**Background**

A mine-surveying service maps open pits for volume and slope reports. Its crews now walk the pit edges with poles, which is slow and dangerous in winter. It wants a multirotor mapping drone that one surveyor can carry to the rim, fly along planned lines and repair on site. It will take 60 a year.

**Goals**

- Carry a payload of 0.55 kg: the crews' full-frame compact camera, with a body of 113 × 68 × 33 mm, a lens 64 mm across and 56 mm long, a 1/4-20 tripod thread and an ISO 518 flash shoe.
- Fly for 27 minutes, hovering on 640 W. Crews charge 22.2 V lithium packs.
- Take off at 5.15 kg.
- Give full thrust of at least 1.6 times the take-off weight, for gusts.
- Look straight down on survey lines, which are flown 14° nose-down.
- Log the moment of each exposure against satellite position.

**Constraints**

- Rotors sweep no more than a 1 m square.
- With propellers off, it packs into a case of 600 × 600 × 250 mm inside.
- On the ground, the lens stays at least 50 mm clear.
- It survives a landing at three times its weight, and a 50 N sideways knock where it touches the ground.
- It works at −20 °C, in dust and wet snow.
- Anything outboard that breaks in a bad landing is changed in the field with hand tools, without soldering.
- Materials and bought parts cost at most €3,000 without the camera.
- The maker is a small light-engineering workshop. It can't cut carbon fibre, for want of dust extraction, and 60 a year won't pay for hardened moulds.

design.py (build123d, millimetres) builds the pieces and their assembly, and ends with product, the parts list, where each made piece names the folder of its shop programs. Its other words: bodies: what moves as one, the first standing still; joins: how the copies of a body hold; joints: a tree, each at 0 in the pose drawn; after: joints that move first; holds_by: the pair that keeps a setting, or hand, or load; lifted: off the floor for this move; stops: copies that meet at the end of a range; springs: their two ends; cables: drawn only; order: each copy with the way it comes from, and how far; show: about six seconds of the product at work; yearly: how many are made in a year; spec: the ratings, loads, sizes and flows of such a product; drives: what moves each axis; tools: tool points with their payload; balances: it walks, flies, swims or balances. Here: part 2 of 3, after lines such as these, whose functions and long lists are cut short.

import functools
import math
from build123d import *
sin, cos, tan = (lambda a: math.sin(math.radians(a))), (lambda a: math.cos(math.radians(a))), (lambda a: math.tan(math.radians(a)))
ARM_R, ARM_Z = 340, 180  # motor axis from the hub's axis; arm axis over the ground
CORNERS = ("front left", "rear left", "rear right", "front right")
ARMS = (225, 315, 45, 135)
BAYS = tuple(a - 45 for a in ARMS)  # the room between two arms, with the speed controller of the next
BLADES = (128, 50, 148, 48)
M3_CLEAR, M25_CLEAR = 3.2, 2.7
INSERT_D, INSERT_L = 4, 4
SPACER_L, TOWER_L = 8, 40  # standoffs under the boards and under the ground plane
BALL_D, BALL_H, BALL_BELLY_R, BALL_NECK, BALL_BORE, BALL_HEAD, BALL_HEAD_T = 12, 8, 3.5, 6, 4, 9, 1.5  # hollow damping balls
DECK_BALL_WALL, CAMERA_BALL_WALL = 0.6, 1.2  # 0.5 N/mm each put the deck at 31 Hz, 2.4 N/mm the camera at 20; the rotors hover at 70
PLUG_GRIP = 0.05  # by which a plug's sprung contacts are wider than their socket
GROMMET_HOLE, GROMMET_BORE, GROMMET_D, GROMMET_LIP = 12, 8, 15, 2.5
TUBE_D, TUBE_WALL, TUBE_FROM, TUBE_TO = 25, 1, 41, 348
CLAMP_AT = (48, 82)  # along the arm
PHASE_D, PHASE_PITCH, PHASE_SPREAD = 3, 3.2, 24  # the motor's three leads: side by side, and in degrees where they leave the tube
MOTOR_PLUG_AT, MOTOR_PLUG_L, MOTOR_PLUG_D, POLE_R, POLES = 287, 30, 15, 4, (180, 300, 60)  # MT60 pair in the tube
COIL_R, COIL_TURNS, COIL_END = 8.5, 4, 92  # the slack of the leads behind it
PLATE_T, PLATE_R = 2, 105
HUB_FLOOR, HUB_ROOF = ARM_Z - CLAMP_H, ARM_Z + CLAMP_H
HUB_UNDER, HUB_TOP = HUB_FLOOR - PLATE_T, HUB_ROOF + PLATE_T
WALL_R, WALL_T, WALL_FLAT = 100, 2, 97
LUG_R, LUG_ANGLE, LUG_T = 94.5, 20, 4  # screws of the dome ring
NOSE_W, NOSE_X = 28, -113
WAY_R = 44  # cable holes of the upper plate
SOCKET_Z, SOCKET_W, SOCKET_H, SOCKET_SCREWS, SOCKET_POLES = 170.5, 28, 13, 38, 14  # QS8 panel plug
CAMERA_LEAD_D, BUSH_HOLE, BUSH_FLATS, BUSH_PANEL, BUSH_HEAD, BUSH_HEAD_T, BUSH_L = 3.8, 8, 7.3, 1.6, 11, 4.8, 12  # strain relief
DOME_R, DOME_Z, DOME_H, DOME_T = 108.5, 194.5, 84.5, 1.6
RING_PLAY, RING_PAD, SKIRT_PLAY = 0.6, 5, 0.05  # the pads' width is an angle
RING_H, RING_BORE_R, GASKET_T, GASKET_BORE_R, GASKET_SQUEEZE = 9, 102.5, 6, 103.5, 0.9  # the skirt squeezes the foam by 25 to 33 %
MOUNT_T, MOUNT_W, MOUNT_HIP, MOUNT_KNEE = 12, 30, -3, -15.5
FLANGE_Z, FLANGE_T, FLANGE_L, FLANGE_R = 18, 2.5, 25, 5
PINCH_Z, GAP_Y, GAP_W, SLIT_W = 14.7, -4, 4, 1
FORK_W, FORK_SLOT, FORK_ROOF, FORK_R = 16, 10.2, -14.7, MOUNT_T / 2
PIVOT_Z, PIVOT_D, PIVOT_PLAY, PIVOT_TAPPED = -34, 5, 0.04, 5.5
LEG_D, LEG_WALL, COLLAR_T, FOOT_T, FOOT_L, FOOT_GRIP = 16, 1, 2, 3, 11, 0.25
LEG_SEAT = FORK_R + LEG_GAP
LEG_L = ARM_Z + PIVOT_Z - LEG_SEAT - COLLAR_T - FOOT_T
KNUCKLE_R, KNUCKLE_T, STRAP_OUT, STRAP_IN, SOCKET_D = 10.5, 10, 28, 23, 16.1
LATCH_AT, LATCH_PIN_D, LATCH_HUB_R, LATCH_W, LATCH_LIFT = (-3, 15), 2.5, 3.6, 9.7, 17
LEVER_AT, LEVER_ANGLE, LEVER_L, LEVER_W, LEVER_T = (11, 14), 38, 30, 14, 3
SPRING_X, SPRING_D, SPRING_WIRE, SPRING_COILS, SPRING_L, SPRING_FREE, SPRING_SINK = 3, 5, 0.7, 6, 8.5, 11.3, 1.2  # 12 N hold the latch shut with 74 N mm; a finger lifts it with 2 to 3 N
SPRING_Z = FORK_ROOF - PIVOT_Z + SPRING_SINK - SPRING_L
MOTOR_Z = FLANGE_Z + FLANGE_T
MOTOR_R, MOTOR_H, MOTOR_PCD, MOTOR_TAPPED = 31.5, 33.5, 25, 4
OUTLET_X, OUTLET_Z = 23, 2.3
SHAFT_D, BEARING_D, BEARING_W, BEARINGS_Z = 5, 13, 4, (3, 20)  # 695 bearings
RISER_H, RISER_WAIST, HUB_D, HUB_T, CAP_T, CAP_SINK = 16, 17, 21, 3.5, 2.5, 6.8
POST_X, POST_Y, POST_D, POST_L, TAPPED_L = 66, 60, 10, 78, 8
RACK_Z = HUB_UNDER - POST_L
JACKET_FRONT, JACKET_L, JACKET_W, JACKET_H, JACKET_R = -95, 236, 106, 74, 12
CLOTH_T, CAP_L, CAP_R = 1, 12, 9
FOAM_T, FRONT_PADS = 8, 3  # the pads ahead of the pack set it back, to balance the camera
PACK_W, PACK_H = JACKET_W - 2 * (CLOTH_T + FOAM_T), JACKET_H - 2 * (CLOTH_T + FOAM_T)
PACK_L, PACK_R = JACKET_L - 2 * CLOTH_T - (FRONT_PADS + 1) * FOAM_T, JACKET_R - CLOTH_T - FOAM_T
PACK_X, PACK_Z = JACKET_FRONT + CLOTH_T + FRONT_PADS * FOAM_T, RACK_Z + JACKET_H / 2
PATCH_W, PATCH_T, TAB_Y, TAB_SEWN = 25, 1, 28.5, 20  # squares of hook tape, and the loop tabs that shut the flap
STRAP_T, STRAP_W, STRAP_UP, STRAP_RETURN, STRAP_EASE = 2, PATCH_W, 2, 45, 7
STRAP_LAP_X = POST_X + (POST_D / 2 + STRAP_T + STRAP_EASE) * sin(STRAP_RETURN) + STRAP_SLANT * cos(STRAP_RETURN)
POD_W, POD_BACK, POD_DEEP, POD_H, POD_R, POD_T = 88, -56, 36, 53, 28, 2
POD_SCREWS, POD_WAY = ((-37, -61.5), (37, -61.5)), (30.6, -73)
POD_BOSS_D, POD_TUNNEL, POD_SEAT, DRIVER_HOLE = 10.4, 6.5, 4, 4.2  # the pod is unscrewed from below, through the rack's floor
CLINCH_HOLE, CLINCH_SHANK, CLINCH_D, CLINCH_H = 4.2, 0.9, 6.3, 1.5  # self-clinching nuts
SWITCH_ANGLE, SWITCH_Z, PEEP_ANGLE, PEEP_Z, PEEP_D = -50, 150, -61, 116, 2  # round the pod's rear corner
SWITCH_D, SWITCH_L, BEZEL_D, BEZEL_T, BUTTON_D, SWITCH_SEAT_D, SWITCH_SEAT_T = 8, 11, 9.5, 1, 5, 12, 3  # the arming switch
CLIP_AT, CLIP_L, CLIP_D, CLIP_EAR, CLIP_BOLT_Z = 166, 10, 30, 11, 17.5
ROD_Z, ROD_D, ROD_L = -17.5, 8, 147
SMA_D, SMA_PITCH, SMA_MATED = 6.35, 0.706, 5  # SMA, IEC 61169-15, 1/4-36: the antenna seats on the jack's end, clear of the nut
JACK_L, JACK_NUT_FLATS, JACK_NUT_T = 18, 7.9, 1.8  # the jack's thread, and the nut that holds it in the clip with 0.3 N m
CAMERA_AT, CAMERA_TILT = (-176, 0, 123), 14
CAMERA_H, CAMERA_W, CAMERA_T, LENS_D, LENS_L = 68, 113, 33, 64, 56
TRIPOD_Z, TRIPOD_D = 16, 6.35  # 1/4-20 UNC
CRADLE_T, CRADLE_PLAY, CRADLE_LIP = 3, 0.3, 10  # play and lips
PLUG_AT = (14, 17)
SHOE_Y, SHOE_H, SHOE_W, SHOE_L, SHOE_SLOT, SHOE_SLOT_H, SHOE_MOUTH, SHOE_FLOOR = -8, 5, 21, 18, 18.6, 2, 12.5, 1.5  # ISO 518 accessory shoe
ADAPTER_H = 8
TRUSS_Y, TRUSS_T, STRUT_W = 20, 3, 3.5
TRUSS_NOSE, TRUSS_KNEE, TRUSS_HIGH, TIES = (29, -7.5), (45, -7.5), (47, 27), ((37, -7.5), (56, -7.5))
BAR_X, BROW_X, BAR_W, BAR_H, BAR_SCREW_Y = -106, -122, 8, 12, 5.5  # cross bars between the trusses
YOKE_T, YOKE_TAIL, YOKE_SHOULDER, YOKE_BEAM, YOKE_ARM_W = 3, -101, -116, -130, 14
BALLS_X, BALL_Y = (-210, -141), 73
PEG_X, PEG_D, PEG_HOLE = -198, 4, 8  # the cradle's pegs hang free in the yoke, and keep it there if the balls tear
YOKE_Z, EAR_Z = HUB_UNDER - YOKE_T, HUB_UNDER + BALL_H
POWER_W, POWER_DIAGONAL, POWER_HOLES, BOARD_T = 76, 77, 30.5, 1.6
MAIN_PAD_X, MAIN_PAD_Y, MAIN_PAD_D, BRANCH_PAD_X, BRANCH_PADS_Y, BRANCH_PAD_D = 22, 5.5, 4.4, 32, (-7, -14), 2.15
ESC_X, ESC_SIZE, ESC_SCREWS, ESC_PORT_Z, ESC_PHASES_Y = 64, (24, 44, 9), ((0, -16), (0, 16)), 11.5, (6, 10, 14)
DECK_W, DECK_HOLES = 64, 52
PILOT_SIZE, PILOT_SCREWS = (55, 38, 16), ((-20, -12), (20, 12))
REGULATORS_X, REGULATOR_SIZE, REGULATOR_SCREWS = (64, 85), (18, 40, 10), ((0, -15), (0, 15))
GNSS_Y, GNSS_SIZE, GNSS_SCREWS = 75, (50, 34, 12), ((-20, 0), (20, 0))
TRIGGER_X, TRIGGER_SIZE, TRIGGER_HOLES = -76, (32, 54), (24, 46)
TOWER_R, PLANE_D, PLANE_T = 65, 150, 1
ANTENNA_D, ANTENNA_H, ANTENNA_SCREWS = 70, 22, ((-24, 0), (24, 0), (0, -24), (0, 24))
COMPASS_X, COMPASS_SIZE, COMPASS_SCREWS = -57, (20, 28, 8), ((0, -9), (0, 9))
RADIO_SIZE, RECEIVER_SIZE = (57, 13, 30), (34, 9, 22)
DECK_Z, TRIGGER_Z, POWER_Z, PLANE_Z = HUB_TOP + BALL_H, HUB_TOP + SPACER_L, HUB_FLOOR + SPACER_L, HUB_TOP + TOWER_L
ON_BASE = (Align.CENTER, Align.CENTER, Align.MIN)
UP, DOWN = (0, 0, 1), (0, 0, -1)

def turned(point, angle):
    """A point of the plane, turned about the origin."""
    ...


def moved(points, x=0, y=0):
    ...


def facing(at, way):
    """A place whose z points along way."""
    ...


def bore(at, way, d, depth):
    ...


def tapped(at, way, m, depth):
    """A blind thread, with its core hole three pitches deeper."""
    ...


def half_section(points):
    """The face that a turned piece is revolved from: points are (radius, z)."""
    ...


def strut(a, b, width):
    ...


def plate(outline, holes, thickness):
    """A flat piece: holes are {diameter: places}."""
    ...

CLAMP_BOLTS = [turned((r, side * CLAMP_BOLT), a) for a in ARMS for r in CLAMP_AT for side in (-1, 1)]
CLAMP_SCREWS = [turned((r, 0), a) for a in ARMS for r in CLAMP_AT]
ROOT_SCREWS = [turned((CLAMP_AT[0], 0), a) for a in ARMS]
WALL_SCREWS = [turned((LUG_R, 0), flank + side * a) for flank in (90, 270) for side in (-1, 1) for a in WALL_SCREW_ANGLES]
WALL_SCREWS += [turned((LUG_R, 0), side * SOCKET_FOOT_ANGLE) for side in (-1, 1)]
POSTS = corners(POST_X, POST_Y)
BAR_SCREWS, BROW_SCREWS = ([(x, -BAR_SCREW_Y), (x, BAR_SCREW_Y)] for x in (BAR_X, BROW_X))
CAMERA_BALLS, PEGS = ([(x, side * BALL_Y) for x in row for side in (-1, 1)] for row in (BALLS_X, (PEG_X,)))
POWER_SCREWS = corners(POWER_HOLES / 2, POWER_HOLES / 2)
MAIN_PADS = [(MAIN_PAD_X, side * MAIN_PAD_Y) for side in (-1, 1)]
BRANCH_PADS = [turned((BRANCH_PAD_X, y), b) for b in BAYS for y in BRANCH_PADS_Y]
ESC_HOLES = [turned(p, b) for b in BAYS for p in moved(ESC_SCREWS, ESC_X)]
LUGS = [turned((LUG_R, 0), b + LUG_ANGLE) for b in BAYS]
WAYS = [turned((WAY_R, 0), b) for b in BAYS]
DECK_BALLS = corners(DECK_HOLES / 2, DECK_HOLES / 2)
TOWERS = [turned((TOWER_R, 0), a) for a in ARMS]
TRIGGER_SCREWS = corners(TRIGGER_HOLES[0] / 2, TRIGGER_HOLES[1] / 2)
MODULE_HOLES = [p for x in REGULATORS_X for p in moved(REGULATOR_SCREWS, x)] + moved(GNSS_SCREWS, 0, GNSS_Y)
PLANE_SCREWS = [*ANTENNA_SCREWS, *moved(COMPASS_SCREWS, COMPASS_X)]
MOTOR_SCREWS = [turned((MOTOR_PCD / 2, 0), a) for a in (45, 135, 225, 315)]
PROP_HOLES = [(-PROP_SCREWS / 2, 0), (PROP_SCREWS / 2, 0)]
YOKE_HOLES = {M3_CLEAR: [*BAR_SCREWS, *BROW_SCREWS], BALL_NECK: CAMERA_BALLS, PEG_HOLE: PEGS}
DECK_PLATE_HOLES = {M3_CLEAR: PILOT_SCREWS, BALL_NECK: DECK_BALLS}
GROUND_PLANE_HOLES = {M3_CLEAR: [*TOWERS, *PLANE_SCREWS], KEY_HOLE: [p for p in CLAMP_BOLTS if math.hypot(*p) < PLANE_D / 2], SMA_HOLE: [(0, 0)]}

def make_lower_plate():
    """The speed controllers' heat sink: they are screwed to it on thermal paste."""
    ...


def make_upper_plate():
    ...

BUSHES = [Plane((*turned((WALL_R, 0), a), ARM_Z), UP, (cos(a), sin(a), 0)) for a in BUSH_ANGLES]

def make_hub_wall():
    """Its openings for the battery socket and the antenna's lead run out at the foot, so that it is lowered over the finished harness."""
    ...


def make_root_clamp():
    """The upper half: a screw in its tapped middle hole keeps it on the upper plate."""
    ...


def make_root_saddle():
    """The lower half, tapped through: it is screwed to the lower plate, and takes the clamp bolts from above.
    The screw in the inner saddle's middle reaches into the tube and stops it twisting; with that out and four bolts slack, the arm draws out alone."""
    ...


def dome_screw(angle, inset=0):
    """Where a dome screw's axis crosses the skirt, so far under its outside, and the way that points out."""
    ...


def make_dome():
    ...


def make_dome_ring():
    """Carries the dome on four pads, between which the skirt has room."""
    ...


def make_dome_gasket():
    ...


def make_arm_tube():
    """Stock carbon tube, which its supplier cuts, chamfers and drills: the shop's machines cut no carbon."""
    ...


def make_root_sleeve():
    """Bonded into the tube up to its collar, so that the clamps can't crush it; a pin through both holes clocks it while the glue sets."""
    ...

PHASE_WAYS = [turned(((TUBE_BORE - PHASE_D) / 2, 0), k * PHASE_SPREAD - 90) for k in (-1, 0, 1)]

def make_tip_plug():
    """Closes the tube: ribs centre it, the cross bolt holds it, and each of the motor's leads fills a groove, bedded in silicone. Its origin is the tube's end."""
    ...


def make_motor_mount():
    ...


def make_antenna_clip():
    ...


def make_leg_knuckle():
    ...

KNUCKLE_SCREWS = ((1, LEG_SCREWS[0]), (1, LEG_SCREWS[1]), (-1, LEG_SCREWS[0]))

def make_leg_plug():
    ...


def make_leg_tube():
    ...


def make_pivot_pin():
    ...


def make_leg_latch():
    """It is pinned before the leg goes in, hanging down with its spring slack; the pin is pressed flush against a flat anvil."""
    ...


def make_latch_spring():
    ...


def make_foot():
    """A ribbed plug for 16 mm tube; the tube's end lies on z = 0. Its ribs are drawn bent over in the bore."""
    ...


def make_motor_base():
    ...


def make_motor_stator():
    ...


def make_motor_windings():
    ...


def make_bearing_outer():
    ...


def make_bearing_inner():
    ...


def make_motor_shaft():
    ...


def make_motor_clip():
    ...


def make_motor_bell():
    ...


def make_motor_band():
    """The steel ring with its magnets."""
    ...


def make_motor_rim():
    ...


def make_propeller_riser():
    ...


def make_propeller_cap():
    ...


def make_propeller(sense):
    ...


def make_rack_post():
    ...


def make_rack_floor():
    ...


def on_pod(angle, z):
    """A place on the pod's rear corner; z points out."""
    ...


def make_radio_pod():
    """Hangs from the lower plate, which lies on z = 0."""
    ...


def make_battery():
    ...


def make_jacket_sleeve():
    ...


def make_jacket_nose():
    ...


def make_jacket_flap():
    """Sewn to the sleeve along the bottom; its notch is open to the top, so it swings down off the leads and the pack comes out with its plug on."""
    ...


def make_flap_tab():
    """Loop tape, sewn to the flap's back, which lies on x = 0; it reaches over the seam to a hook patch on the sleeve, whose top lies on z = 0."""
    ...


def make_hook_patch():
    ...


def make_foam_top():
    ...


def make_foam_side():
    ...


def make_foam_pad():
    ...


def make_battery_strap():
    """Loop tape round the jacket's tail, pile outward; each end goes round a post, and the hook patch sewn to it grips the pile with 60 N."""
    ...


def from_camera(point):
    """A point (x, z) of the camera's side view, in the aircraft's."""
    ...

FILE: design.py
def to_camera(point):
    return turned((point[0] - CAMERA_AT[0], point[1] - CAMERA_AT[2]), CAMERA_TILT)


BARS = ((BAR_X, RACK_Z + BAR_H / 2), (BAR_X, YOKE_Z - BAR_H / 2), (BROW_X, YOKE_Z - BAR_H / 2))
TRUSS_HOLES = {M3_CLEAR: [*BARS, *map(from_camera, TIES)]}


def truss_outline():
    nose, knee, high, low = map(from_camera, (TRUSS_NOSE, TRUSS_KNEE, TRUSS_HIGH, TIES[1]))
    back = JACKET_FRONT - STRUT_W / 2  # the upright is the battery's end stop
    toe, heel, waist, head = (-114, RACK_Z + STRUT_W / 2), (back, RACK_Z + STRUT_W / 2), (back, 126), (back, YOKE_Z - STRUT_W / 2)
    foot, top, brow = BARS
    with BuildSketch() as outline:
        strut(nose, low, 8)
        for a, b in ((knee, high), (knee, toe), (low, toe), (low, heel), (low, waist), (high, waist), (high, top), (high, brow), (brow, top), (top, head), (toe, heel), (heel, head)):
            strut(a, b, STRUT_W)
        with Locations(low, *BARS):
            Circle(4.5)
    with BuildSketch() as truss:  # windows too small to cut stay shut
        add(Face(outline.face().outer_wire(), [w for w in outline.face().inner_wires() if Face(w).area > 25]))
    return truss.sketch


def make_camera_truss():
    return plate(truss_outline(), TRUSS_HOLES, TRUSS_T)


def make_cross_bar():
    with BuildPart() as bar:
        Box(BAR_W, 2 * TRUSS_Y, BAR_H)
        for side in (-1, 1):
            tapped((0, side * TRUSS_Y, 0), (0, -side, 0), 3, TAPPED_L)
            bore((0, side * BAR_SCREW_Y, BAR_H / 2), DOWN, 3, BAR_H)
    return bar.part


def yoke_outline():
    tip, inner, outer = BALLS_X[0] - YOKE_ARM_W / 2, BALL_Y - YOKE_ARM_W / 2, BALL_Y + YOKE_ARM_W / 2
    half = [(YOKE_TAIL, NOSE_W / 2), (YOKE_SHOULDER, outer), (tip, outer), (tip, inner), (YOKE_BEAM, inner)]
    with BuildSketch() as outline:
        Polygon(*half, *[(x, -y) for x, y in half[::-1]], align=None)
        fillet(outline.vertices(), 6)
    return outline.sketch


def make_camera_yoke():
    return plate(yoke_outline(), YOKE_HOLES, YOKE_T)


def make_camera_cradle():
    """A drawer, open to the front: the camera slides in on two lips, and the tripod screw alone holds it. Its level ears lie on the damping balls, over the yoke."""
    x, inner, top = CAMERA_H / 2 + CRADLE_T, CAMERA_W / 2 + CRADLE_PLAY, CAMERA_T + CRADLE_T
    y, under, reach = inner + CRADLE_T, -CRADLE_PLAY - CRADLE_T, BALL_Y + YOKE_ARM_W / 2
    front, back = BALLS_X[0] - YOKE_ARM_W / 2, BALLS_X[1] + YOKE_ARM_W / 2
    ears = Rot(0, -CAMERA_TILT, 0) * Pos(-CAMERA_AT[0], 0, EAR_Z - CAMERA_AT[2])
    with BuildPart() as cradle:
        with BuildSketch(Plane.XY.offset(under)):
            Rectangle(2 * x, 2 * y)
        extrude(amount=top - under)
        with BuildSketch(Plane.XZ.offset(inner), Plane.XZ.offset(-y)):  # cheeks
            Polygon((-x, top - 12), (x, top - 2), *map(to_camera, ((back, EAR_Z + CRADLE_T), (front, EAR_Z + CRADLE_T), (front, EAR_Z))), align=None)
        extrude(amount=CRADLE_T)
        with BuildSketch(Plane(ears)):
            for start, end in ((front, PEG_X + PEG_D), (back - YOKE_ARM_W, back)):
                with Locations(((start + end) / 2, 0)):
                    RectangleRounded(end - start, 2 * reach, 5)
            Rectangle(-2 * front, 2 * inner, mode=Mode.SUBTRACT)
            with Locations(*CAMERA_BALLS):
                Circle(BALL_NECK / 2, mode=Mode.SUBTRACT)
        extrude(amount=CRADLE_T)
        with BuildSketch(Plane(ears)):
            with Locations(*PEGS):
                Circle(PEG_D / 2)
        extrude(amount=-BALL_H - YOKE_T - 2)
        with Locations((-CRADLE_T, 0, -CRADLE_PLAY)):
            Box(2 * x, 2 * inner, CAMERA_T + CRADLE_PLAY, align=ON_BASE, mode=Mode.SUBTRACT)
        with Locations((0, 0, under)):
            Box(2 * x, 2 * (inner - CRADLE_LIP), -under, align=ON_BASE, mode=Mode.SUBTRACT)
        with Locations((9, 0, 3)):
            Box(46, 2 * y, CAMERA_T - 8, align=ON_BASE, mode=Mode.SUBTRACT)  # the ends are open for the plug and the card door
        with BuildSketch(Plane.XY.offset(CAMERA_T)):
            with GridLocations(0, 54, 1, 2):
                RectangleRounded(CAMERA_H - 18, 46, 5)
            with Locations((-x, SHOE_Y)):
                RectangleRounded(2 * CRADLE_T + 1, SHOE_W + 4, 2)  # for the shoe adapter
        extrude(amount=CRADLE_T, mode=Mode.SUBTRACT)
        bore((x, 0, TRIPOD_Z), (-1, 0, 0), TRIPOD_D + 0.35, CRADLE_T)
    return cradle.part


SHOE = Pos(-CAMERA_H / 2, SHOE_Y, (CAMERA_T - SHOE_L) / 2)  # the shoe's foot, at its closed end


def shoe_section(wide, mouth):
    """The T of the shoe's slot, or of the foot in it."""
    with BuildSketch() as section:
        with Locations((-SHOE_FLOOR, 0)):
            Rectangle(SHOE_SLOT_H, wide, align=(Align.MAX, Align.CENTER))
            Rectangle(SHOE_H - SHOE_FLOOR, mouth, align=(Align.MAX, Align.CENTER))
    return section.sketch


def make_camera():
    r = LENS_D / 2
    with BuildPart() as camera:
        Box(CAMERA_H, CAMERA_W, CAMERA_T, align=ON_BASE)
        fillet(camera.edges().filter_by(Axis.X), 7)
        revolve(half_section([(0, 0), (r - 3, 0), (r - 3, -17), (r - 0.5, -19), (r - 0.5, -26), (r - 1.5, -26), (r - 1.5, -27.5), (r, -27.5), (r, -43), (r - 1.5, -45),
                              (r - 2.5, -45), (r - 2.5, -50), (r - 1, -50), (r - 1, -LENS_L), (r - 6, -LENS_L), (r - 9, 5 - LENS_L), (0, 3 - LENS_L)]), Axis.Z)
        with Locations(*[facing((-CAMERA_H / 2, y, CAMERA_T / 2), (-1, 0, 0)) for y in (16, 34)]):
            Cylinder(7.5, 4, align=ON_BASE)  # dials
        with Locations(SHOE):
            Box(SHOE_H, SHOE_W, SHOE_L, align=(Align.MAX, Align.CENTER, Align.MIN))  # flash shoe
        extrude(SHOE * Pos(0, 0, SHOE_FLOOR) * shoe_section(SHOE_SLOT, SHOE_MOUTH), amount=SHOE_L, mode=Mode.SUBTRACT)
        bore((CAMERA_H / 2, 0, TRIPOD_Z), (-1, 0, 0), TRIPOD_D, 6.5)
        with Locations((PLUG_AT[0], -CAMERA_W / 2, PLUG_AT[1])):
            Box(7, 10, 2, mode=Mode.SUBTRACT)
    return camera.part


def make_camera_plug():
    with BuildPart() as plug:
        with Locations((0, -4.5, 0)):
            Box(15, 9, 9)
        fillet(plug.edges().filter_by(Axis.Y), 2.5)
        with Locations((0, 2.5, 0)):
            Box(7 + PLUG_GRIP, 5, 2)
    return plug.part


def make_shoe_adapter():
    """Takes the flash contact from the camera's shoe, in which its sprung foot grips."""
    with BuildPart() as adapter:
        with BuildSketch():
            with Locations((-SHOE_H, 0)):
                RectangleRounded(ADAPTER_H, SHOE_W, 2, align=(Align.MAX, Align.CENTER))
        extrude(amount=SHOE_L)
        extrude(Pos(0, 0, SHOE_FLOOR) * shoe_section(SHOE_SLOT + PLUG_GRIP, SHOE_MOUTH - 0.5), amount=SHOE_L - SHOE_FLOOR)
    return adapter.part


def make_tripod_screw():
    with BuildPart() as screw:
        revolve(half_section([(0, -8), (2.6, -8), (TRIPOD_D / 2, -7.4), (TRIPOD_D / 2, 0), (5.5, 0), (5.5, 2), (4.5, 3), (0, 3)]), Axis.Z)
        key_socket(4, 3, 2.2)
    return screw.part


# Electronics

def deck_outline():
    with BuildSketch() as outline:
        RectangleRounded(DECK_W, DECK_W, 6)
    return outline.sketch


def make_controller_deck():
    return plate(deck_outline(), DECK_PLATE_HOLES, PLATE_T)


def ground_plane_outline():
    with BuildSketch() as outline:
        Circle(PLANE_D / 2)
    return outline.sketch


def make_ground_plane():
    return plate(ground_plane_outline(), GROUND_PLANE_HOLES, PLANE_T)


def power_board_outline():
    with BuildSketch() as outline:
        Rectangle(POWER_W, POWER_W)
        Rectangle(POWER_DIAGONAL, POWER_DIAGONAL, rotation=45, mode=Mode.INTERSECT)
    return outline.sketch


def make_power_board():
    return plate(power_board_outline(), {M3_CLEAR: POWER_SCREWS, MAIN_PAD_D: MAIN_PADS, BRANCH_PAD_D: BRANCH_PADS}, BOARD_T)


def trigger_board_outline():
    with BuildSketch() as outline:
        RectangleRounded(*TRIGGER_SIZE, 3)
    return outline.sketch


def make_trigger_board():
    return plate(trigger_board_outline(), {M3_CLEAR: TRIGGER_SCREWS}, BOARD_T)


MODULE_TAPPED = 5


def make_module(size, screws=()):
    """A cased unit that stands on z = 0, with tapped holes in its foot."""
    with BuildPart() as case:
        Box(*size, align=ON_BASE)
        fillet(case.edges().filter_by(Axis.Z), 2)
        chamfer(case.faces().sort_by(Axis.Z)[-1].edges(), 0.8)
        for x, y in screws:
            bore((x, y, 0), UP, 3, MODULE_TAPPED)
    return case.part


def make_speed_controller():
    with BuildPart() as case:
        add(make_module(ESC_SIZE, ESC_SCREWS))
        with Locations((0, 0, ESC_SIZE[2])):
            Box(6, 35, 5, align=ON_BASE)  # sockets for the phases, the signal and the supply
            with Locations((5.5, 0), (9, 0)):
                Box(1.2, 38, 2, align=ON_BASE)  # cooling ribs
    return case.part


def make_gnss_antenna():
    with BuildPart() as antenna:
        Cylinder(ANTENNA_D / 2, ANTENNA_H, align=ON_BASE)
        fillet(antenna.faces().sort_by(Axis.Z)[-1].edges(), 12)
        for x, y in ANTENNA_SCREWS:
            bore((x, y, 0), UP, 3, MODULE_TAPPED)
    return antenna.part


def make_battery_socket():
    """QS8 panel plug; the wall's face lies on x = 0, and the flange stands on the lower plate."""
    with BuildPart() as socket:
        with BuildSketch(Plane.YZ):
            RectangleRounded(SOCKET_SCREWS + 9, 2 * (SOCKET_Z - HUB_FLOOR), 3)
            with GridLocations(SOCKET_SCREWS, 0, 2, 1):
                Circle(M3_CLEAR / 2, mode=Mode.SUBTRACT)
        extrude(amount=2)
        with Locations((-5, 0, 0)):
            Box(10, SOCKET_W, SOCKET_H)
        with Locations((-3, 0, 0)):
            Box(10, SOCKET_W - 3, SOCKET_H - 3, mode=Mode.SUBTRACT)
    return socket.part


def make_battery_plug():
    with BuildPart() as plug:
        with BuildSketch(Plane.YZ.offset(2)):
            RectangleRounded(SOCKET_W, SOCKET_H, 2.5)
        extrude(amount=18)
        with Locations((-2.5, 0, 0)):
            Box(9, SOCKET_W - 3 + PLUG_GRIP, SOCKET_H - 3)
    return plug.part


def make_motor_plug():
    """A mated pair of keyed three-pole plugs; it draws out of the tube's end when a motor is changed."""
    with BuildPart() as plug:
        with BuildSketch(Plane.YZ):
            RegularPolygon(POLE_R, len(POLES), rotation=POLES[0])
            offset(amount=MOTOR_PLUG_D / 2 - POLE_R)
        extrude(amount=MOTOR_PLUG_L / 2, both=True)
    return plug.part


def make_arming_switch():
    """The barrel of a lit push button; its bezel bears on z = 0."""
    with BuildPart() as barrel:
        revolve(half_section([(0, -SWITCH_L), (SWITCH_D / 2, -SWITCH_L), (SWITCH_D / 2, 0), (BEZEL_D / 2, 0), (BEZEL_D / 2 - BEZEL_T, BEZEL_T), (0, BEZEL_T)]), Axis.Z)
        bore((0, 0, BEZEL_T), DOWN, BUTTON_D, 4)
    return barrel.part


def make_arming_button():
    with BuildPart() as button:
        with Locations((0, 0, BEZEL_T - 4)):
            Cylinder(BUTTON_D / 2 - 0.05, 5, align=ON_BASE)
        fillet(button.faces().sort_by(Axis.Z)[-1].edges(), 0.8)
    return button.part


def make_switch_nut():
    with BuildPart() as nut:
        with BuildSketch(Plane.XY.offset(-SWITCH_SEAT_T)):
            RegularPolygon(5, 6, major_radius=False)
            Circle(SWITCH_D / 2, mode=Mode.SUBTRACT)
        extrude(amount=-2)
    return nut.part


def make_cord_bush():
    """Strain relief bushing, closed on its lead; its head bears on z = 0."""
    neck = BUSH_PANEL + 0.1
    with BuildPart() as bush:
        revolve(half_section([(0, 0), (BUSH_HOLE / 2 - 0.1, 0), (BUSH_HOLE / 2 - 0.1, -neck), (BUSH_HOLE / 2 + 0.5, -neck), (BUSH_HOLE / 2 - 0.9, BUSH_HEAD_T - BUSH_L), (0, BUSH_HEAD_T - BUSH_L)]), Axis.Z)
        Box(2 * BUSH_HOLE, BUSH_FLATS - 0.2, 2 * BUSH_L, mode=Mode.INTERSECT)
        with BuildSketch():
            Circle(BUSH_HEAD / 2)
            Rectangle(BUSH_HEAD, BUSH_FLATS + 2.4, mode=Mode.INTERSECT)
        extrude(amount=BUSH_HEAD_T)
        fillet(bush.faces().sort_by(Axis.Z)[-1].edges(), 0.8)
        Hole(CAMERA_LEAD_D / 2)
        Box(2 * BUSH_HOLE, 0.3, BUSH_L, align=(Align.CENTER, Align.CENTER, Align.MAX), mode=Mode.SUBTRACT)  # between its halves
    return bush.part


def make_antenna_jack():
    """SMA bulkhead jack; its collar bears on z = 0 and its thread points to -z."""
    with BuildPart() as jack:
        with BuildSketch():
            RegularPolygon(4, 6, major_radius=False)
        extrude(amount=2.5)
        Cylinder(2.2, 9, align=ON_BASE)
        with Locations((0, 0, -JACK_L)):
            Cylinder(SMA_D / 2, JACK_L, align=ON_BASE)
    return jack.part


def make_jack_nut():
    with BuildPart() as nut:
        with BuildSketch():
            RegularPolygon(JACK_NUT_FLATS / 2, 6, major_radius=False)
            Circle(SMA_D / 2, mode=Mode.SUBTRACT)
        extrude(amount=JACK_NUT_T)
    return nut.part


def make_rod_antenna():
    with BuildPart() as rod:
        revolve(half_section([(0, 0), (ROD_D / 2 + 0.6, 0), (ROD_D / 2 + 0.6, 18), (ROD_D / 2, 22), (ROD_D / 2, ROD_L), (0, ROD_L)]), Axis.Z)
        fillet(rod.faces().sort_by(Axis.Z)[-1].edges(), 3)
        bore((0, 0, 0), UP, SMA_D, SMA_MATED)
    return rod.part


# Standard parts

def key_socket(flats, top, depth):
    with Locations((0, 0, top - depth)):
        add(Solid.extrude(Face(Wire.make_polygon([(*turned((flats / 2 / cos(30), 0), a), 0) for a in range(0, 360, 60)])), (0, 0, depth)), mode=Mode.SUBTRACT)


def shank(m, length):
    return [(0, -length), (0.38 * m, -length), (m / 2, 0.12 * m - length)]


@functools.cache
def make_button_screw(m, length):
    d, h, key = {2.5: (4.7, 1.4, 1.5), 3: (5.7, 1.65, 2)}[m]
    with BuildPart() as screw:
        with BuildSketch(Plane.XZ):
            with BuildLine():
                Polyline((0.22 * d, h), (0, h), *shank(m, length), (m / 2, 0), (d / 2, 0), (d / 2, 0.15 * h))
                RadiusArc((d / 2, 0.15 * h), (0.22 * d, h), -0.6 * d)
            make_face()
        revolve(axis=Axis.Z)
        key_socket(key, h, 0.65 * h)
    return screw.part


@functools.cache
def make_cap_screw(m, length):
    d, key = {2.5: (4.5, 2), 3: (5.5, 2.5)}[m]
    with BuildPart() as screw:
        revolve(half_section([*shank(m, length), (m / 2, 0), (d / 2, 0), (d / 2, 0.9 * m), (d / 2 - 0.25, m), (0, m)]), Axis.Z)
        key_socket(key, m, 0.55 * m)
    return screw.part


def make_sunk_screw(length):
    with BuildPart() as screw:
        revolve(half_section([*shank(3, length), (1.5, -1.86), (3.36, 0), (0, 0)]), Axis.Z)
        key_socket(2, 0, 1.3)
    return screw.part


@functools.cache
def make_nut(m):
    flats, h, top = {2.5: (5, 2, 2.75), 3: (5.5, 2.4, 4)}[m]
    with BuildPart() as nut:
        with BuildSketch():
            RegularPolygon(flats / 2, 6, major_radius=False)
        extrude(amount=h)
        Cylinder(0.47 * flats, top, align=ON_BASE)
        fillet(nut.faces().sort_by(Axis.Z)[-1].edges(), 0.4)
        Hole(m / 2)
    return nut.part


def make_clinch_nut():
    with BuildPart() as nut:
        revolve(half_section([(1.5, -CLINCH_SHANK), (CLINCH_HOLE / 2, -CLINCH_SHANK), (CLINCH_HOLE / 2, 0), (CLINCH_D / 2, 0), (CLINCH_D / 2, CLINCH_H), (1.5, CLINCH_H)]), Axis.Z)
    return nut.part


def make_ring(d, bore_d, low, high):
    with BuildPart() as ring:
        revolve(half_section([(bore_d / 2, low), (d / 2, low), (d / 2, high), (bore_d / 2, high)]), Axis.Z)
    return ring.part


def make_dowel(d, length):
    with BuildPart() as dowel:
        Cylinder(d / 2, length, align=ON_BASE)
        chamfer(dowel.edges().filter_by(GeomType.CIRCLE), d / 10)
    return dowel.part


def make_standoff(length):
    with BuildPart() as standoff:
        with BuildSketch():
            RegularPolygon(5.5 / 2, 6, major_radius=False, rotation=30)
        extrude(amount=length)
        bore((0, 0, 0), UP, 3, min(TAPPED_L, length))
        bore((0, 0, length), DOWN, 3, min(TAPPED_L, length))
    return standoff.part


def make_grommet():
    r, neck, hole = GROMMET_D / 2, GROMMET_HOLE / 2, GROMMET_BORE / 2
    with BuildPart() as grommet:
        revolve(half_section([(hole, GROMMET_LIP), (hole, -PLATE_T - GROMMET_LIP), (r, -PLATE_T - GROMMET_LIP), (r, -PLATE_T), (neck, -PLATE_T), (neck, 0), (r, 0), (r, GROMMET_LIP)]), Axis.Z)
        fillet(grommet.edges().group_by(Axis.Z)[0] + grommet.edges().group_by(Axis.Z)[-1], 0.7)
    return grommet.part


def make_damping_ball(wall, groove):
    """Buttoned into two plates, the lower of which ends at z = 0; drawn as it stands under its load."""
    neck, top, shoulder = BALL_NECK / 2, BALL_H / 2 + groove, 0.8
    half = [(neck + 1, BALL_H / 2), (neck, BALL_H / 2), (neck, top), (BALL_HEAD / 2, top), (BALL_HEAD / 2, top + 0.4), (neck - 0.3, top + BALL_HEAD_T), (0, top + BALL_HEAD_T)]
    with BuildPart() as ball:
        with BuildSketch(Plane.XZ.shift_origin((0, 0, BALL_H / 2))):
            with Locations((BALL_D / 2 - BALL_BELLY_R, 0)):
                Circle(BALL_BELLY_R)
                Rectangle(BALL_D, BALL_H - 2 * shoulder, mode=Mode.INTERSECT)
            Polygon(*half, *[(r, -z) for r, z in half[::-1]], align=None)
            with Locations((BALL_D / 2 - BALL_BELLY_R, 0)):
                Circle(BALL_BELLY_R - wall, mode=Mode.SUBTRACT)
            Rectangle(BALL_BORE, 3 * BALL_H, mode=Mode.SUBTRACT)
        revolve(axis=Axis.Z)
    return ball.part


# Places

def above(points, z):
    return [Pos(x, y, z) for x, y in points]


def below(points, z):
    return [Pos(x, y, z) * Rot(180, 0, 0) for x, y in points]


ROOTS = [Rot(0, 0, a) * Pos(0, 0, ARM_Z) for a in ARMS]
TIPS = [root * Pos(ARM_R, 0, 0) for root in ROOTS]
LEGS = [tip * Pos(0, 0, PIVOT_Z) for tip in TIPS]
MOTORS = [tip * Pos(0, 0, MOTOR_Z) for tip in TIPS]
ROTORS = [motor * Rot(0, 0, blade - a) for motor, blade, a in zip(MOTORS, BLADES, ARMS)]
PROPELLERS = [rotor * Pos(0, 0, MOTOR_H + RISER_H) for rotor in ROTORS]
CLIP = ROOTS[CORNERS.index("rear right")] * Pos(CLIP_AT, 0, 0)
CAMERA = Pos(CAMERA_AT) * Rot(0, CAMERA_TILT, 0)
CLAMPS = [root * Pos(r, 0, 0) for root in ROOTS for r in CLAMP_AT]
SWITCH = on_pod(SWITCH_ANGLE, SWITCH_Z).location
SOCKET_HOLES = [facing((WALL_R, side * SOCKET_SCREWS / 2, SOCKET_Z), (1, 0, 0)) for side in (-1, 1)]
JACKET_BACK, POD_FLOOR = JACKET_FRONT + JACKET_L, HUB_UNDER - POD_H + POD_T
RADIO_AT = (3, POD_BACK - POD_T - RADIO_SIZE[1] / 2, POD_FLOOR)
RECEIVER_AT = (0, POD_BACK - POD_DEEP + POD_T + RECEIVER_SIZE[1] / 2, POD_FLOOR)
ALONG_X = Rot(0, 90, 0)
PATCHES = [*(Pos(JACKET_BACK - CAP_L - PATCH_W / 2, side * TAB_Y, RACK_Z + JACKET_H) for side in (-1, 1)),
           *(Pos(STRAP_LAP_X + PATCH_W / 2, side * (JACKET_W / 2 + STRAP_T), RACK_Z + STRAP_UP + STRAP_W / 2) * Rot(-90 * side, 0, 0) for side in (-1, 1))]

if __name__ == "__main__":
    clamp, saddle, sleeve, tube, tip_plug, mount = make_root_clamp(), make_root_saddle(), make_root_sleeve(), make_arm_tube(), make_tip_plug(), make_motor_mount()

    knuckle, leg_plug, leg_tube, foot = make_leg_knuckle(), make_leg_plug(), make_leg_tube(), make_foot()
    latch, spring, pivot, motor_plug, pod_nut = make_leg_latch(), make_latch_spring(), make_pivot_pin(), make_motor_plug(), make_clinch_nut()
    base, stator, windings, outer, inner = make_motor_base(), make_motor_stator(), make_motor_windings(), make_bearing_outer(), make_bearing_inner()
    shaft, shaft_clip, bell, band, rim = make_motor_shaft(), make_motor_clip(), make_motor_bell(), make_motor_band(), make_motor_rim()
    riser, cap, clockwise, anticlockwise = make_propeller_riser(), make_propeller_cap(), make_propeller(-1), make_propeller(1)
    post, truss, bar, foam_top, foam_side, pad = make_rack_post(), make_camera_truss(), make_cross_bar(), make_foam_top(), make_foam_side(), make_foam_pad()
    controller, regulator, grommet = make_speed_controller(), make_module(REGULATOR_SIZE, REGULATOR_SCREWS), make_grommet()
    deck_ball, camera_ball = make_damping_ball(DECK_BALL_WALL, PLATE_T), make_damping_ball(CAMERA_BALL_WALL, YOKE_T)
    patch, tab, bush, tie = make_hook_patch(), make_flap_tab(), make_cord_bush(), make_standoff(2 * TRUSS_Y)
    spacer, tower, insert, washer = make_standoff(SPACER_L), make_standoff(TOWER_L), make_ring(INSERT_D, 3, -INSERT_L, 0), make_ring(6, 2.7, 0, 0.5)
    latch_pin, prop_screw = make_dowel(LATCH_PIN_D, FORK_W), make_sunk_screw(30)
    m3x5, m3x6, m3x8 = (make_button_screw(3, length) for length in (5, 6, 8))
    trigger_posts = moved(TRIGGER_SCREWS, TRIGGER_X)
    assembly = Compound(children=[
        Pos(0, 0, HUB_UNDER) * make_lower_plate(),  # Lower plate-1
        Pos(0, 0, HUB_ROOF) * make_upper_plate(),  # Upper plate-1
        Pos(0, 0, HUB_FLOOR) * make_hub_wall(),  # Hub wall-1
        *[at * Plane.YZ.location * saddle for at in CLAMPS],  # Root saddle
        *[at * make_cap_screw(3, 8) for at in below(CLAMP_BOLTS, HUB_UNDER)],  # Saddle screw
        *[at * make_cap_screw(3, 12) for at in below(ROOT_SCREWS, HUB_UNDER)],  # Root screw
        *[at * Rot(180, 0, 0) * Plane.YZ.location * clamp for at in CLAMPS],  # Root clamp
        *[at * m3x6 for at in above(CLAMP_SCREWS, HUB_TOP)],  # Clamp screw
        *[at * make_cap_screw(3, 30) for at in above(CLAMP_BOLTS, HUB_TOP)],  # Clamp bolt
        *[at * insert for at in above(LUGS, HUB_ROOF) + SOCKET_HOLES + below(WALL_SCREWS, HUB_FLOOR)],  # Wall insert
        *[at * make_cap_screw(3, 6) for at in below(WALL_SCREWS, HUB_UNDER)],  # Wall screw
        Pos(0, 0, HUB_TOP) * make_dome_ring(),  # Dome ring-1
        *[at * make_button_screw(3, 10) for at in above(LUGS, HUB_TOP + LUG_T)],  # Ring screw
        *[facing(*dome_screw(b, DOME_T + SKIRT_PLAY)) * insert for b in BAYS],  # Ring insert
        Pos(0, 0, HUB_TOP + RING_H) * make_dome_gasket(),  # Dome gasket-1
        Pos(0, 0, DOME_Z) * make_dome(),  # Dome-1
        *[facing(*dome_screw(b, -SKIRT_PLAY)) * m3x6 for b in BAYS],  # Dome screw

        *[root * tube for root in ROOTS],  # Arm tube
        *[root * Pos(TUBE_FROM, 0, 0) * ALONG_X * sleeve for root in ROOTS],  # Root sleeve
        *[root * Pos(TUBE_TO, 0, 0) * tip_plug for root in ROOTS],  # Tip plug
        *[root * Pos(MOTOR_PLUG_AT, 0, 0) * motor_plug for root in ROOTS],  # Motor plug
        *[tip * mount for tip in TIPS],  # Motor mount
        *[tip * facing((0, -MOUNT_W / 2, 0), (0, -1, 0)) * make_button_screw(3, 35) for tip in TIPS],  # Cross bolt
        *[tip * facing((0, MOUNT_W / 2, 0), (0, 1, 0)) * make_nut(3) for tip in TIPS],  # Cross nut
        *[tip * facing((0, MOUNT_W / 2, PINCH_Z), (0, 1, 0)) * make_button_screw(3, 35) for tip in TIPS],  # Pinch bolt
        *[tip * facing((0, -MOUNT_W / 2, PINCH_Z), (0, -1, 0)) * make_nut(3) for tip in TIPS],  # Pinch nut
        *[tip * at * make_cap_screw(3, 6) for tip in TIPS for at in below(MOTOR_SCREWS, FLANGE_Z)],  # Motor screw

        *[motor * base for motor in MOTORS],  # Motor base
        *[motor * stator for motor in MOTORS],  # Motor stator
        *[motor * windings for motor in MOTORS],  # Motor windings
        *[motor * Pos(0, 0, z) * outer for motor in MOTORS for z in BEARINGS_Z],  # Motor bearing outer ring
        *[rotor * Pos(0, 0, z) * inner for rotor in ROTORS for z in BEARINGS_Z],  # Motor bearing inner ring
        *[rotor * shaft for rotor in ROTORS],  # Motor shaft
        *[rotor * shaft_clip for rotor in ROTORS],  # Motor shaft clip
        *[rotor * bell for rotor in ROTORS],  # Motor bell
        *[rotor * band for rotor in ROTORS],  # Motor magnet ring
        *[rotor * rim for rotor in ROTORS],  # Motor rim
        *[rotor * Pos(0, 0, MOTOR_H) * riser for rotor in ROTORS],  # Propeller riser
        *[at * clockwise for at in PROPELLERS[0::2]],  # Clockwise propeller
        *[at * anticlockwise for at in PROPELLERS[1::2]],  # Anticlockwise propeller
        *[at * Pos(0, 0, HUB_T) * cap for at in PROPELLERS],  # Propeller cap
        *[at * hole * prop_screw for at in PROPELLERS for hole in above(PROP_HOLES, HUB_T + CAP_T - 0.04)],  # Propeller screw

        *[leg * knuckle for leg in LEGS],  # Leg knuckle
        *[leg * leg_plug for leg in LEGS],  # Leg plug
        *[leg * leg_tube for leg in LEGS],  # Leg tube
        *[leg * facing((0, 0, -LEG_SEAT - COLLAR_T - LEG_L), DOWN) * foot for leg in LEGS],  # Foot
        *[leg * facing((side * KNUCKLE_R, 0, z), (side, 0, 0)) * make_button_screw(2.5, 8) for leg in LEGS for side, z in KNUCKLE_SCREWS],  # Leg screw
        *[leg * Rot(90, 0, 0) * pivot for leg in LEGS],  # Pivot pin
        *[leg * facing((0, side * FORK_W / 2, 0), (0, side, 0)) * washer for leg in LEGS for side in (-1, 1)],  # Pivot washer
        *[leg * facing((0, side * (FORK_W / 2 + 0.5), 0), (0, side, 0)) * make_button_screw(2.5, 5) for leg in LEGS for side in (-1, 1)],  # Pivot screw
        *[leg * Rot(0, LEVER_ANGLE, 0) * latch for leg in LEGS],  # Leg latch
        *[leg * facing((LATCH_AT[0], -FORK_W / 2, LATCH_AT[1]), (0, 1, 0)) * latch_pin for leg in LEGS],  # Latch pin
        *[leg * Pos(SPRING_X, 0, SPRING_Z) * spring for leg in LEGS],  # Latch spring

        *[at * post for at in above(POSTS, RACK_Z)],  # Rack post
        Pos(0, 0, RACK_Z - PLATE_T) * make_rack_floor(),  # Rack floor-1
        *[at * m3x8 for at in above(POSTS, HUB_FLOOR) + below(POSTS + BAR_SCREWS, RACK_Z - PLATE_T)],  # Rack screw
        Pos(PACK_X, 0, PACK_Z) * make_battery(),  # Battery-1
        Pos(JACKET_FRONT + CAP_L, 0, PACK_Z) * make_jacket_sleeve(),  # Jacket sleeve-1
        Pos(JACKET_FRONT + CAP_L, 0, PACK_Z) * Rot(0, -90, 0) * make_jacket_nose(),  # Jacket nose-1
        Pos(JACKET_BACK - CAP_L, 0, PACK_Z) * ALONG_X * make_jacket_flap(),  # Jacket flap-1
        *[Pos(JACKET_FRONT + JACKET_L / 2, 0, PACK_Z) * Rot(a, 0, 0) * Pos(0, 0, PACK_H / 2) * foam_top for a in (0, 180)],  # Foam top
        *[Pos(JACKET_FRONT + JACKET_L / 2, 0, PACK_Z) * Rot(a, 0, 0) * Pos(0, 0, PACK_W / 2) * foam_side for a in (90, 270)],  # Foam side
        *[Pos(x, 0, PACK_Z) * ALONG_X * pad for x in (*(PACK_X - k * FOAM_T for k in range(FRONT_PADS, 0, -1)), PACK_X + PACK_L)],  # Foam pad
        Pos(0, 0, RACK_Z + STRAP_UP) * make_battery_strap(),  # Battery strap-1
        *[Pos(JACKET_BACK, side * TAB_Y, RACK_Z + JACKET_H) * tab for side in (-1, 1)],  # Flap tab
        *[at * patch for at in PATCHES],  # Hook patch
        *[at.location * bush for at in BUSHES],  # Cord bushing
        Pos(WALL_R, 0, SOCKET_Z) * make_battery_socket(),  # Battery socket-1
        *[at * Pos(0, 0, 2) * m3x6 for at in SOCKET_HOLES],  # Socket screw
        Pos(WALL_R, 0, SOCKET_Z) * make_battery_plug(),  # Battery plug-1

        *[Pos(x, 0, z) * bar for x, z in BARS],  # Cross bar
        *[Pos(0, y, 0) * Rot(90, 0, 0) * truss for y in (-TRUSS_Y, TRUSS_Y + TRUSS_T)],  # Camera truss
        *[CAMERA * Pos(x, TRUSS_Y, z) * Rot(90, 0, 0) * Rot(0, 0, 30) * tie for x, z in TIES],  # Truss tie
        *[facing((x, side * (TRUSS_Y + TRUSS_T), z), (0, side, 0)) * m3x8 for side in (-1, 1) for x, z in TRUSS_HOLES[M3_CLEAR]],  # Truss screw
        Pos(0, 0, YOKE_Z) * make_camera_yoke(),  # Camera yoke-1
        *[at * make_button_screw(3, 12) for at in above(BAR_SCREWS, HUB_FLOOR) + above(BROW_SCREWS, HUB_UNDER)],  # Yoke screw
        *[at * camera_ball for at in above(CAMERA_BALLS, HUB_UNDER)],  # Camera damper
        CAMERA * make_camera_cradle(),  # Camera cradle-1
        CAMERA * make_camera(),  # Camera-1
        CAMERA * facing((CAMERA_H / 2 + CRADLE_T, 0, TRIPOD_Z), (1, 0, 0)) * make_tripod_screw(),  # Tripod screw-1
        CAMERA * Pos(PLUG_AT[0], -CAMERA_W / 2, PLUG_AT[1]) * make_camera_plug(),  # Camera plug-1
        CAMERA * SHOE * make_shoe_adapter(),  # Shoe adapter-1

        Pos(0, 0, HUB_UNDER) * make_radio_pod(),  # Radio pod-1
        *[at * pod_nut for at in above(POD_SCREWS, HUB_FLOOR)],  # Pod nut
        *[at * m3x8 for at in below(POD_SCREWS, HUB_UNDER - POD_SEAT)],  # Pod screw
        Pos(RADIO_AT) * make_module(RADIO_SIZE),  # Telemetry radio-1
        Pos(RECEIVER_AT) * make_module(RECEIVER_SIZE),  # Control receiver-1
        SWITCH * make_arming_switch(),  # Arming switch-1
        SWITCH * make_arming_button(),  # Arming button-1
        SWITCH * make_switch_nut(),  # Switch nut-1
        CLIP * make_antenna_clip(),  # Antenna clip-1
        CLIP * facing((0, -CLIP_EAR / 2, CLIP_BOLT_Z), (0, -1, 0)) * make_button_screw(2.5, 16),  # Clip bolt-1
        CLIP * facing((0, CLIP_EAR / 2, CLIP_BOLT_Z), (0, 1, 0)) * make_nut(2.5),  # Clip nut-1
        CLIP * facing((-CLIP_L / 2, 0, ROD_Z), (-1, 0, 0)) * make_antenna_jack(),  # Antenna jack-1
        CLIP * facing((CLIP_L / 2, 0, ROD_Z), (1, 0, 0)) * make_jack_nut(),  # Jack nut-1
        CLIP * facing((JACK_L - SMA_MATED - CLIP_L / 2, 0, ROD_Z), (1, 0, 0)) * make_rod_antenna(),  # Rod antenna-1

        *[Rot(0, 0, b) * Pos(ESC_X, 0, HUB_FLOOR) * controller for b in BAYS],  # Speed controller
        *[at * m3x6 for at in below(ESC_HOLES, HUB_UNDER)],  # Speed controller screw
        *[at * spacer for at in above(POWER_SCREWS, HUB_FLOOR) + above(trigger_posts, HUB_TOP)],  # Board standoff
        *[at * m3x6 for at in below(POWER_SCREWS, HUB_UNDER) + below(trigger_posts, HUB_ROOF)],  # Standoff screw
        *[at * m3x5 for at in above(POWER_SCREWS, POWER_Z + BOARD_T) + above(trigger_posts, TRIGGER_Z + BOARD_T)],  # Board screw
        Pos(0, 0, POWER_Z) * make_power_board(),  # Power board-1
        Pos(TRIGGER_X, 0, TRIGGER_Z) * make_trigger_board(),  # Trigger board-1
        *[at * grommet for at in above(WAYS, HUB_TOP) + above([POD_WAY], HUB_FLOOR)],  # Grommet
        *[at * deck_ball for at in above(DECK_BALLS, HUB_TOP)],  # Deck damper
        Pos(0, 0, DECK_Z) * make_controller_deck(),  # Controller deck-1
        Pos(0, 0, DECK_Z + PLATE_T) * make_module(PILOT_SIZE, PILOT_SCREWS),  # Flight controller-1
        Pos(REGULATORS_X[0], 0, HUB_TOP) * regulator,  # Avionics regulator-1
        Pos(REGULATORS_X[1], 0, HUB_TOP) * regulator,  # Camera regulator-1
        Pos(0, GNSS_Y, HUB_TOP) * make_module(GNSS_SIZE, GNSS_SCREWS),  # Satellite receiver-1
        *[at * m3x6 for at in below(MODULE_HOLES, HUB_ROOF) + below(PILOT_SCREWS, DECK_Z)],  # Module screw
        *[at * tower for at in above(TOWERS, HUB_TOP)],  # Antenna standoff
        *[at * m3x6 for at in below(TOWERS, HUB_ROOF) + above(TOWERS, PLANE_Z + PLANE_T)],  # Antenna standoff screw
        Pos(0, 0, PLANE_Z) * make_ground_plane(),  # Ground plane-1
        Pos(0, 0, PLANE_Z + PLANE_T) * make_gnss_antenna(),  # Satellite antenna-1
        Pos(COMPASS_X, 0, PLANE_Z + PLANE_T) * make_module(COMPASS_SIZE, COMPASS_SCREWS),  # Compass-1
        *[at * m3x5 for at in below(PLANE_SCREWS, PLANE_Z)],  # Ground plane screw
    ])


def named(piece, *numbers):
    return [f"{piece}-{n}" for n in numbers]


def span(piece, first, last):
    return named(piece, *range(first, last + 1))


def share(piece, corner, each):
    """The copies of a piece that belong to one corner, counted from 0."""
    return span(piece, corner * each + 1, corner * each + each)


def point(place, x=0, y=0, z=0):
    return [round(v, 3) for v in (place * Pos(x, y, z)).position]


def way(place, x, y, z):
    return [round(v, 5) for v in (place * Pos(x, y, z)).position - place.position]


def made(name, material, finish, **more):
    return {name: {"folder": name.lower().replace(" ", "_"), "material": material, "finish": finish, **more}}


def unit(name, bought, material, finish, grams, **more):
    return {name: {"bought": bought, "material": material, "finish": finish, "grams": grams, **more}}


def standard(code, *names, finish="stainless steel"):
    return {name: {"bought": code, "finish": finish} for name in names}


def thread(start, end, d=3, pitch=0.5, male=False):
    return {"male": male, "d": d, "pitch": pitch, "from": list(start), "to": list(end)}


def foot_threads(places, depth=MODULE_TAPPED):
    return [thread((x, y, 0), (x, y, depth)) for x, y in places]


def long_standoff(name, length, material, finish, grams):
    return unit(name, f"hexagon standoff M3 x {length}, female-female, 5.5 across flats, {material}", material, finish, grams,
                threads=[thread((0, 0, 0), (0, 0, TAPPED_L)), thread((0, 0, length), (0, 0, length - TAPPED_L))])


def laid(d, *stops):
    """Points and headings along straight runs from stop to stop, bent round each to three diameters, or to the stop's fourth number."""
    radii, stops, through = [p[3] if len(p) > 3 else 3 * d for p in stops], [Vector(*p[:3]) for p in stops], []
    runs = [(b - a).normalized() for a, b in zip(stops, stops[1:])]
    through.append((stops[0], runs[0]))
    for corner, r, before, after in zip(stops[1:], radii[1:], runs, runs[1:]):
        angle = before.get_angle(after)
        back = r * tan(angle / 2)
        through.append((corner - before * back, before))
        if angle > 50:
            through.append((corner + (after - before).normalized() * (r / cos(angle / 2) - r), (before + after).normalized()))
        through.append((corner + after * back, after))
    through.append((stops[-1], runs[-1]))
    return [through[0]] + [b for a, b in zip(through, through[1:]) if (b[0] - a[0]).length > 0.3]


def lead(d, finish, through):
    return {"d": d, "finish": finish, "through": [["frame", [round(v, 2) for v in p], [round(v, 4) for v in t]] for p, t in through]}


def cable(d, finish, *stops):
    return lead(d, finish, laid(d, *stops))


def coiled(root, pole, steps=24):
    """A phase lead from the motor's plug inward, coiled in the tube: 90 mm of slack, of which 76 bring the whole plug out of the tube's end."""
    start = MOTOR_PLUG_AT - MOTOR_PLUG_L / 2

    def at(s):
        across = turned((POLE_R + (COIL_R - POLE_R) * sin(180 * s), 0), pole + 360 * COIL_TURNS * s * s * (3 - 2 * s))
        return (root * Pos(start + (COIL_END - start) * s, *across)).position

    return [(at(k / steps), (at(k / steps + 0.001) - at(k / steps)).normalized()) for k in range(steps)]


def bay_cables(corner):
    """Phases, supply and signal of one speed controller."""
    bay, root, tip = Rot(0, 0, BAYS[corner]), ROOTS[corner], TIPS[corner]
    port_x, port_z, pad_z, plug_end = ESC_X - 3, HUB_FLOOR + ESC_PORT_Z, POWER_Z + BOARD_T, MOTOR_PLUG_AT + MOTOR_PLUG_L / 2
    leads = []
    for k, groove, pole, inner_pole, y in zip((-1, 0, 1), PHASE_WAYS, POLES, (POLES[1], POLES[0], POLES[2]), ESC_PHASES_Y):
        side, z, outlet = k * PHASE_PITCH, ARM_Z + k * PHASE_PITCH, MOTOR_Z + OUTLET_Z
        pin, inner_pin = turned((POLE_R, 0), pole), turned((POLE_R, 0), inner_pole)
        leads.append(cable(PHASE_D, "black rubber", point(tip, OUTLET_X, side, outlet), point(tip, 32.5, side, outlet), [*point(tip, 32.5, *groove), 19], point(tip, -14, *groove),
                           point(root, plug_end + 4, *pin), point(root, plug_end, *pin)))
        leads.append(lead(PHASE_D, "black rubber", coiled(root, inner_pole) + laid(
            PHASE_D, point(root, COIL_END, *inner_pin), point(root, 85, *inner_pin), point(root, 60, -5, side), point(root, 33, -5, side),
            point(bay, 31.5, 7.3, z), point(bay, 42, 7.3 + 1.5 * k, z), point(bay, 55, y, port_z), point(bay, port_x, y, port_z))))
    for y, finish in zip(BRANCH_PADS_Y, ("red rubber", "black rubber")):
        leads.append(cable(2.8, finish, point(bay, port_x, y, port_z), point(bay, 55, y, port_z), point(bay, 44, y, 180.5), point(bay, BRANCH_PAD_X, y, 180.5), point(bay, BRANCH_PAD_X, y, pad_z)))
    edge = PILOT_SIZE[corner % 2] / 2
    leads.append(cable(2, "white plastic", point(bay, port_x, 0, port_z), point(bay, WAY_R + 2.4, 0, port_z), point(bay, WAY_R + 2.4, 0, 216), point(bay, edge, 0, 216)))
    return leads
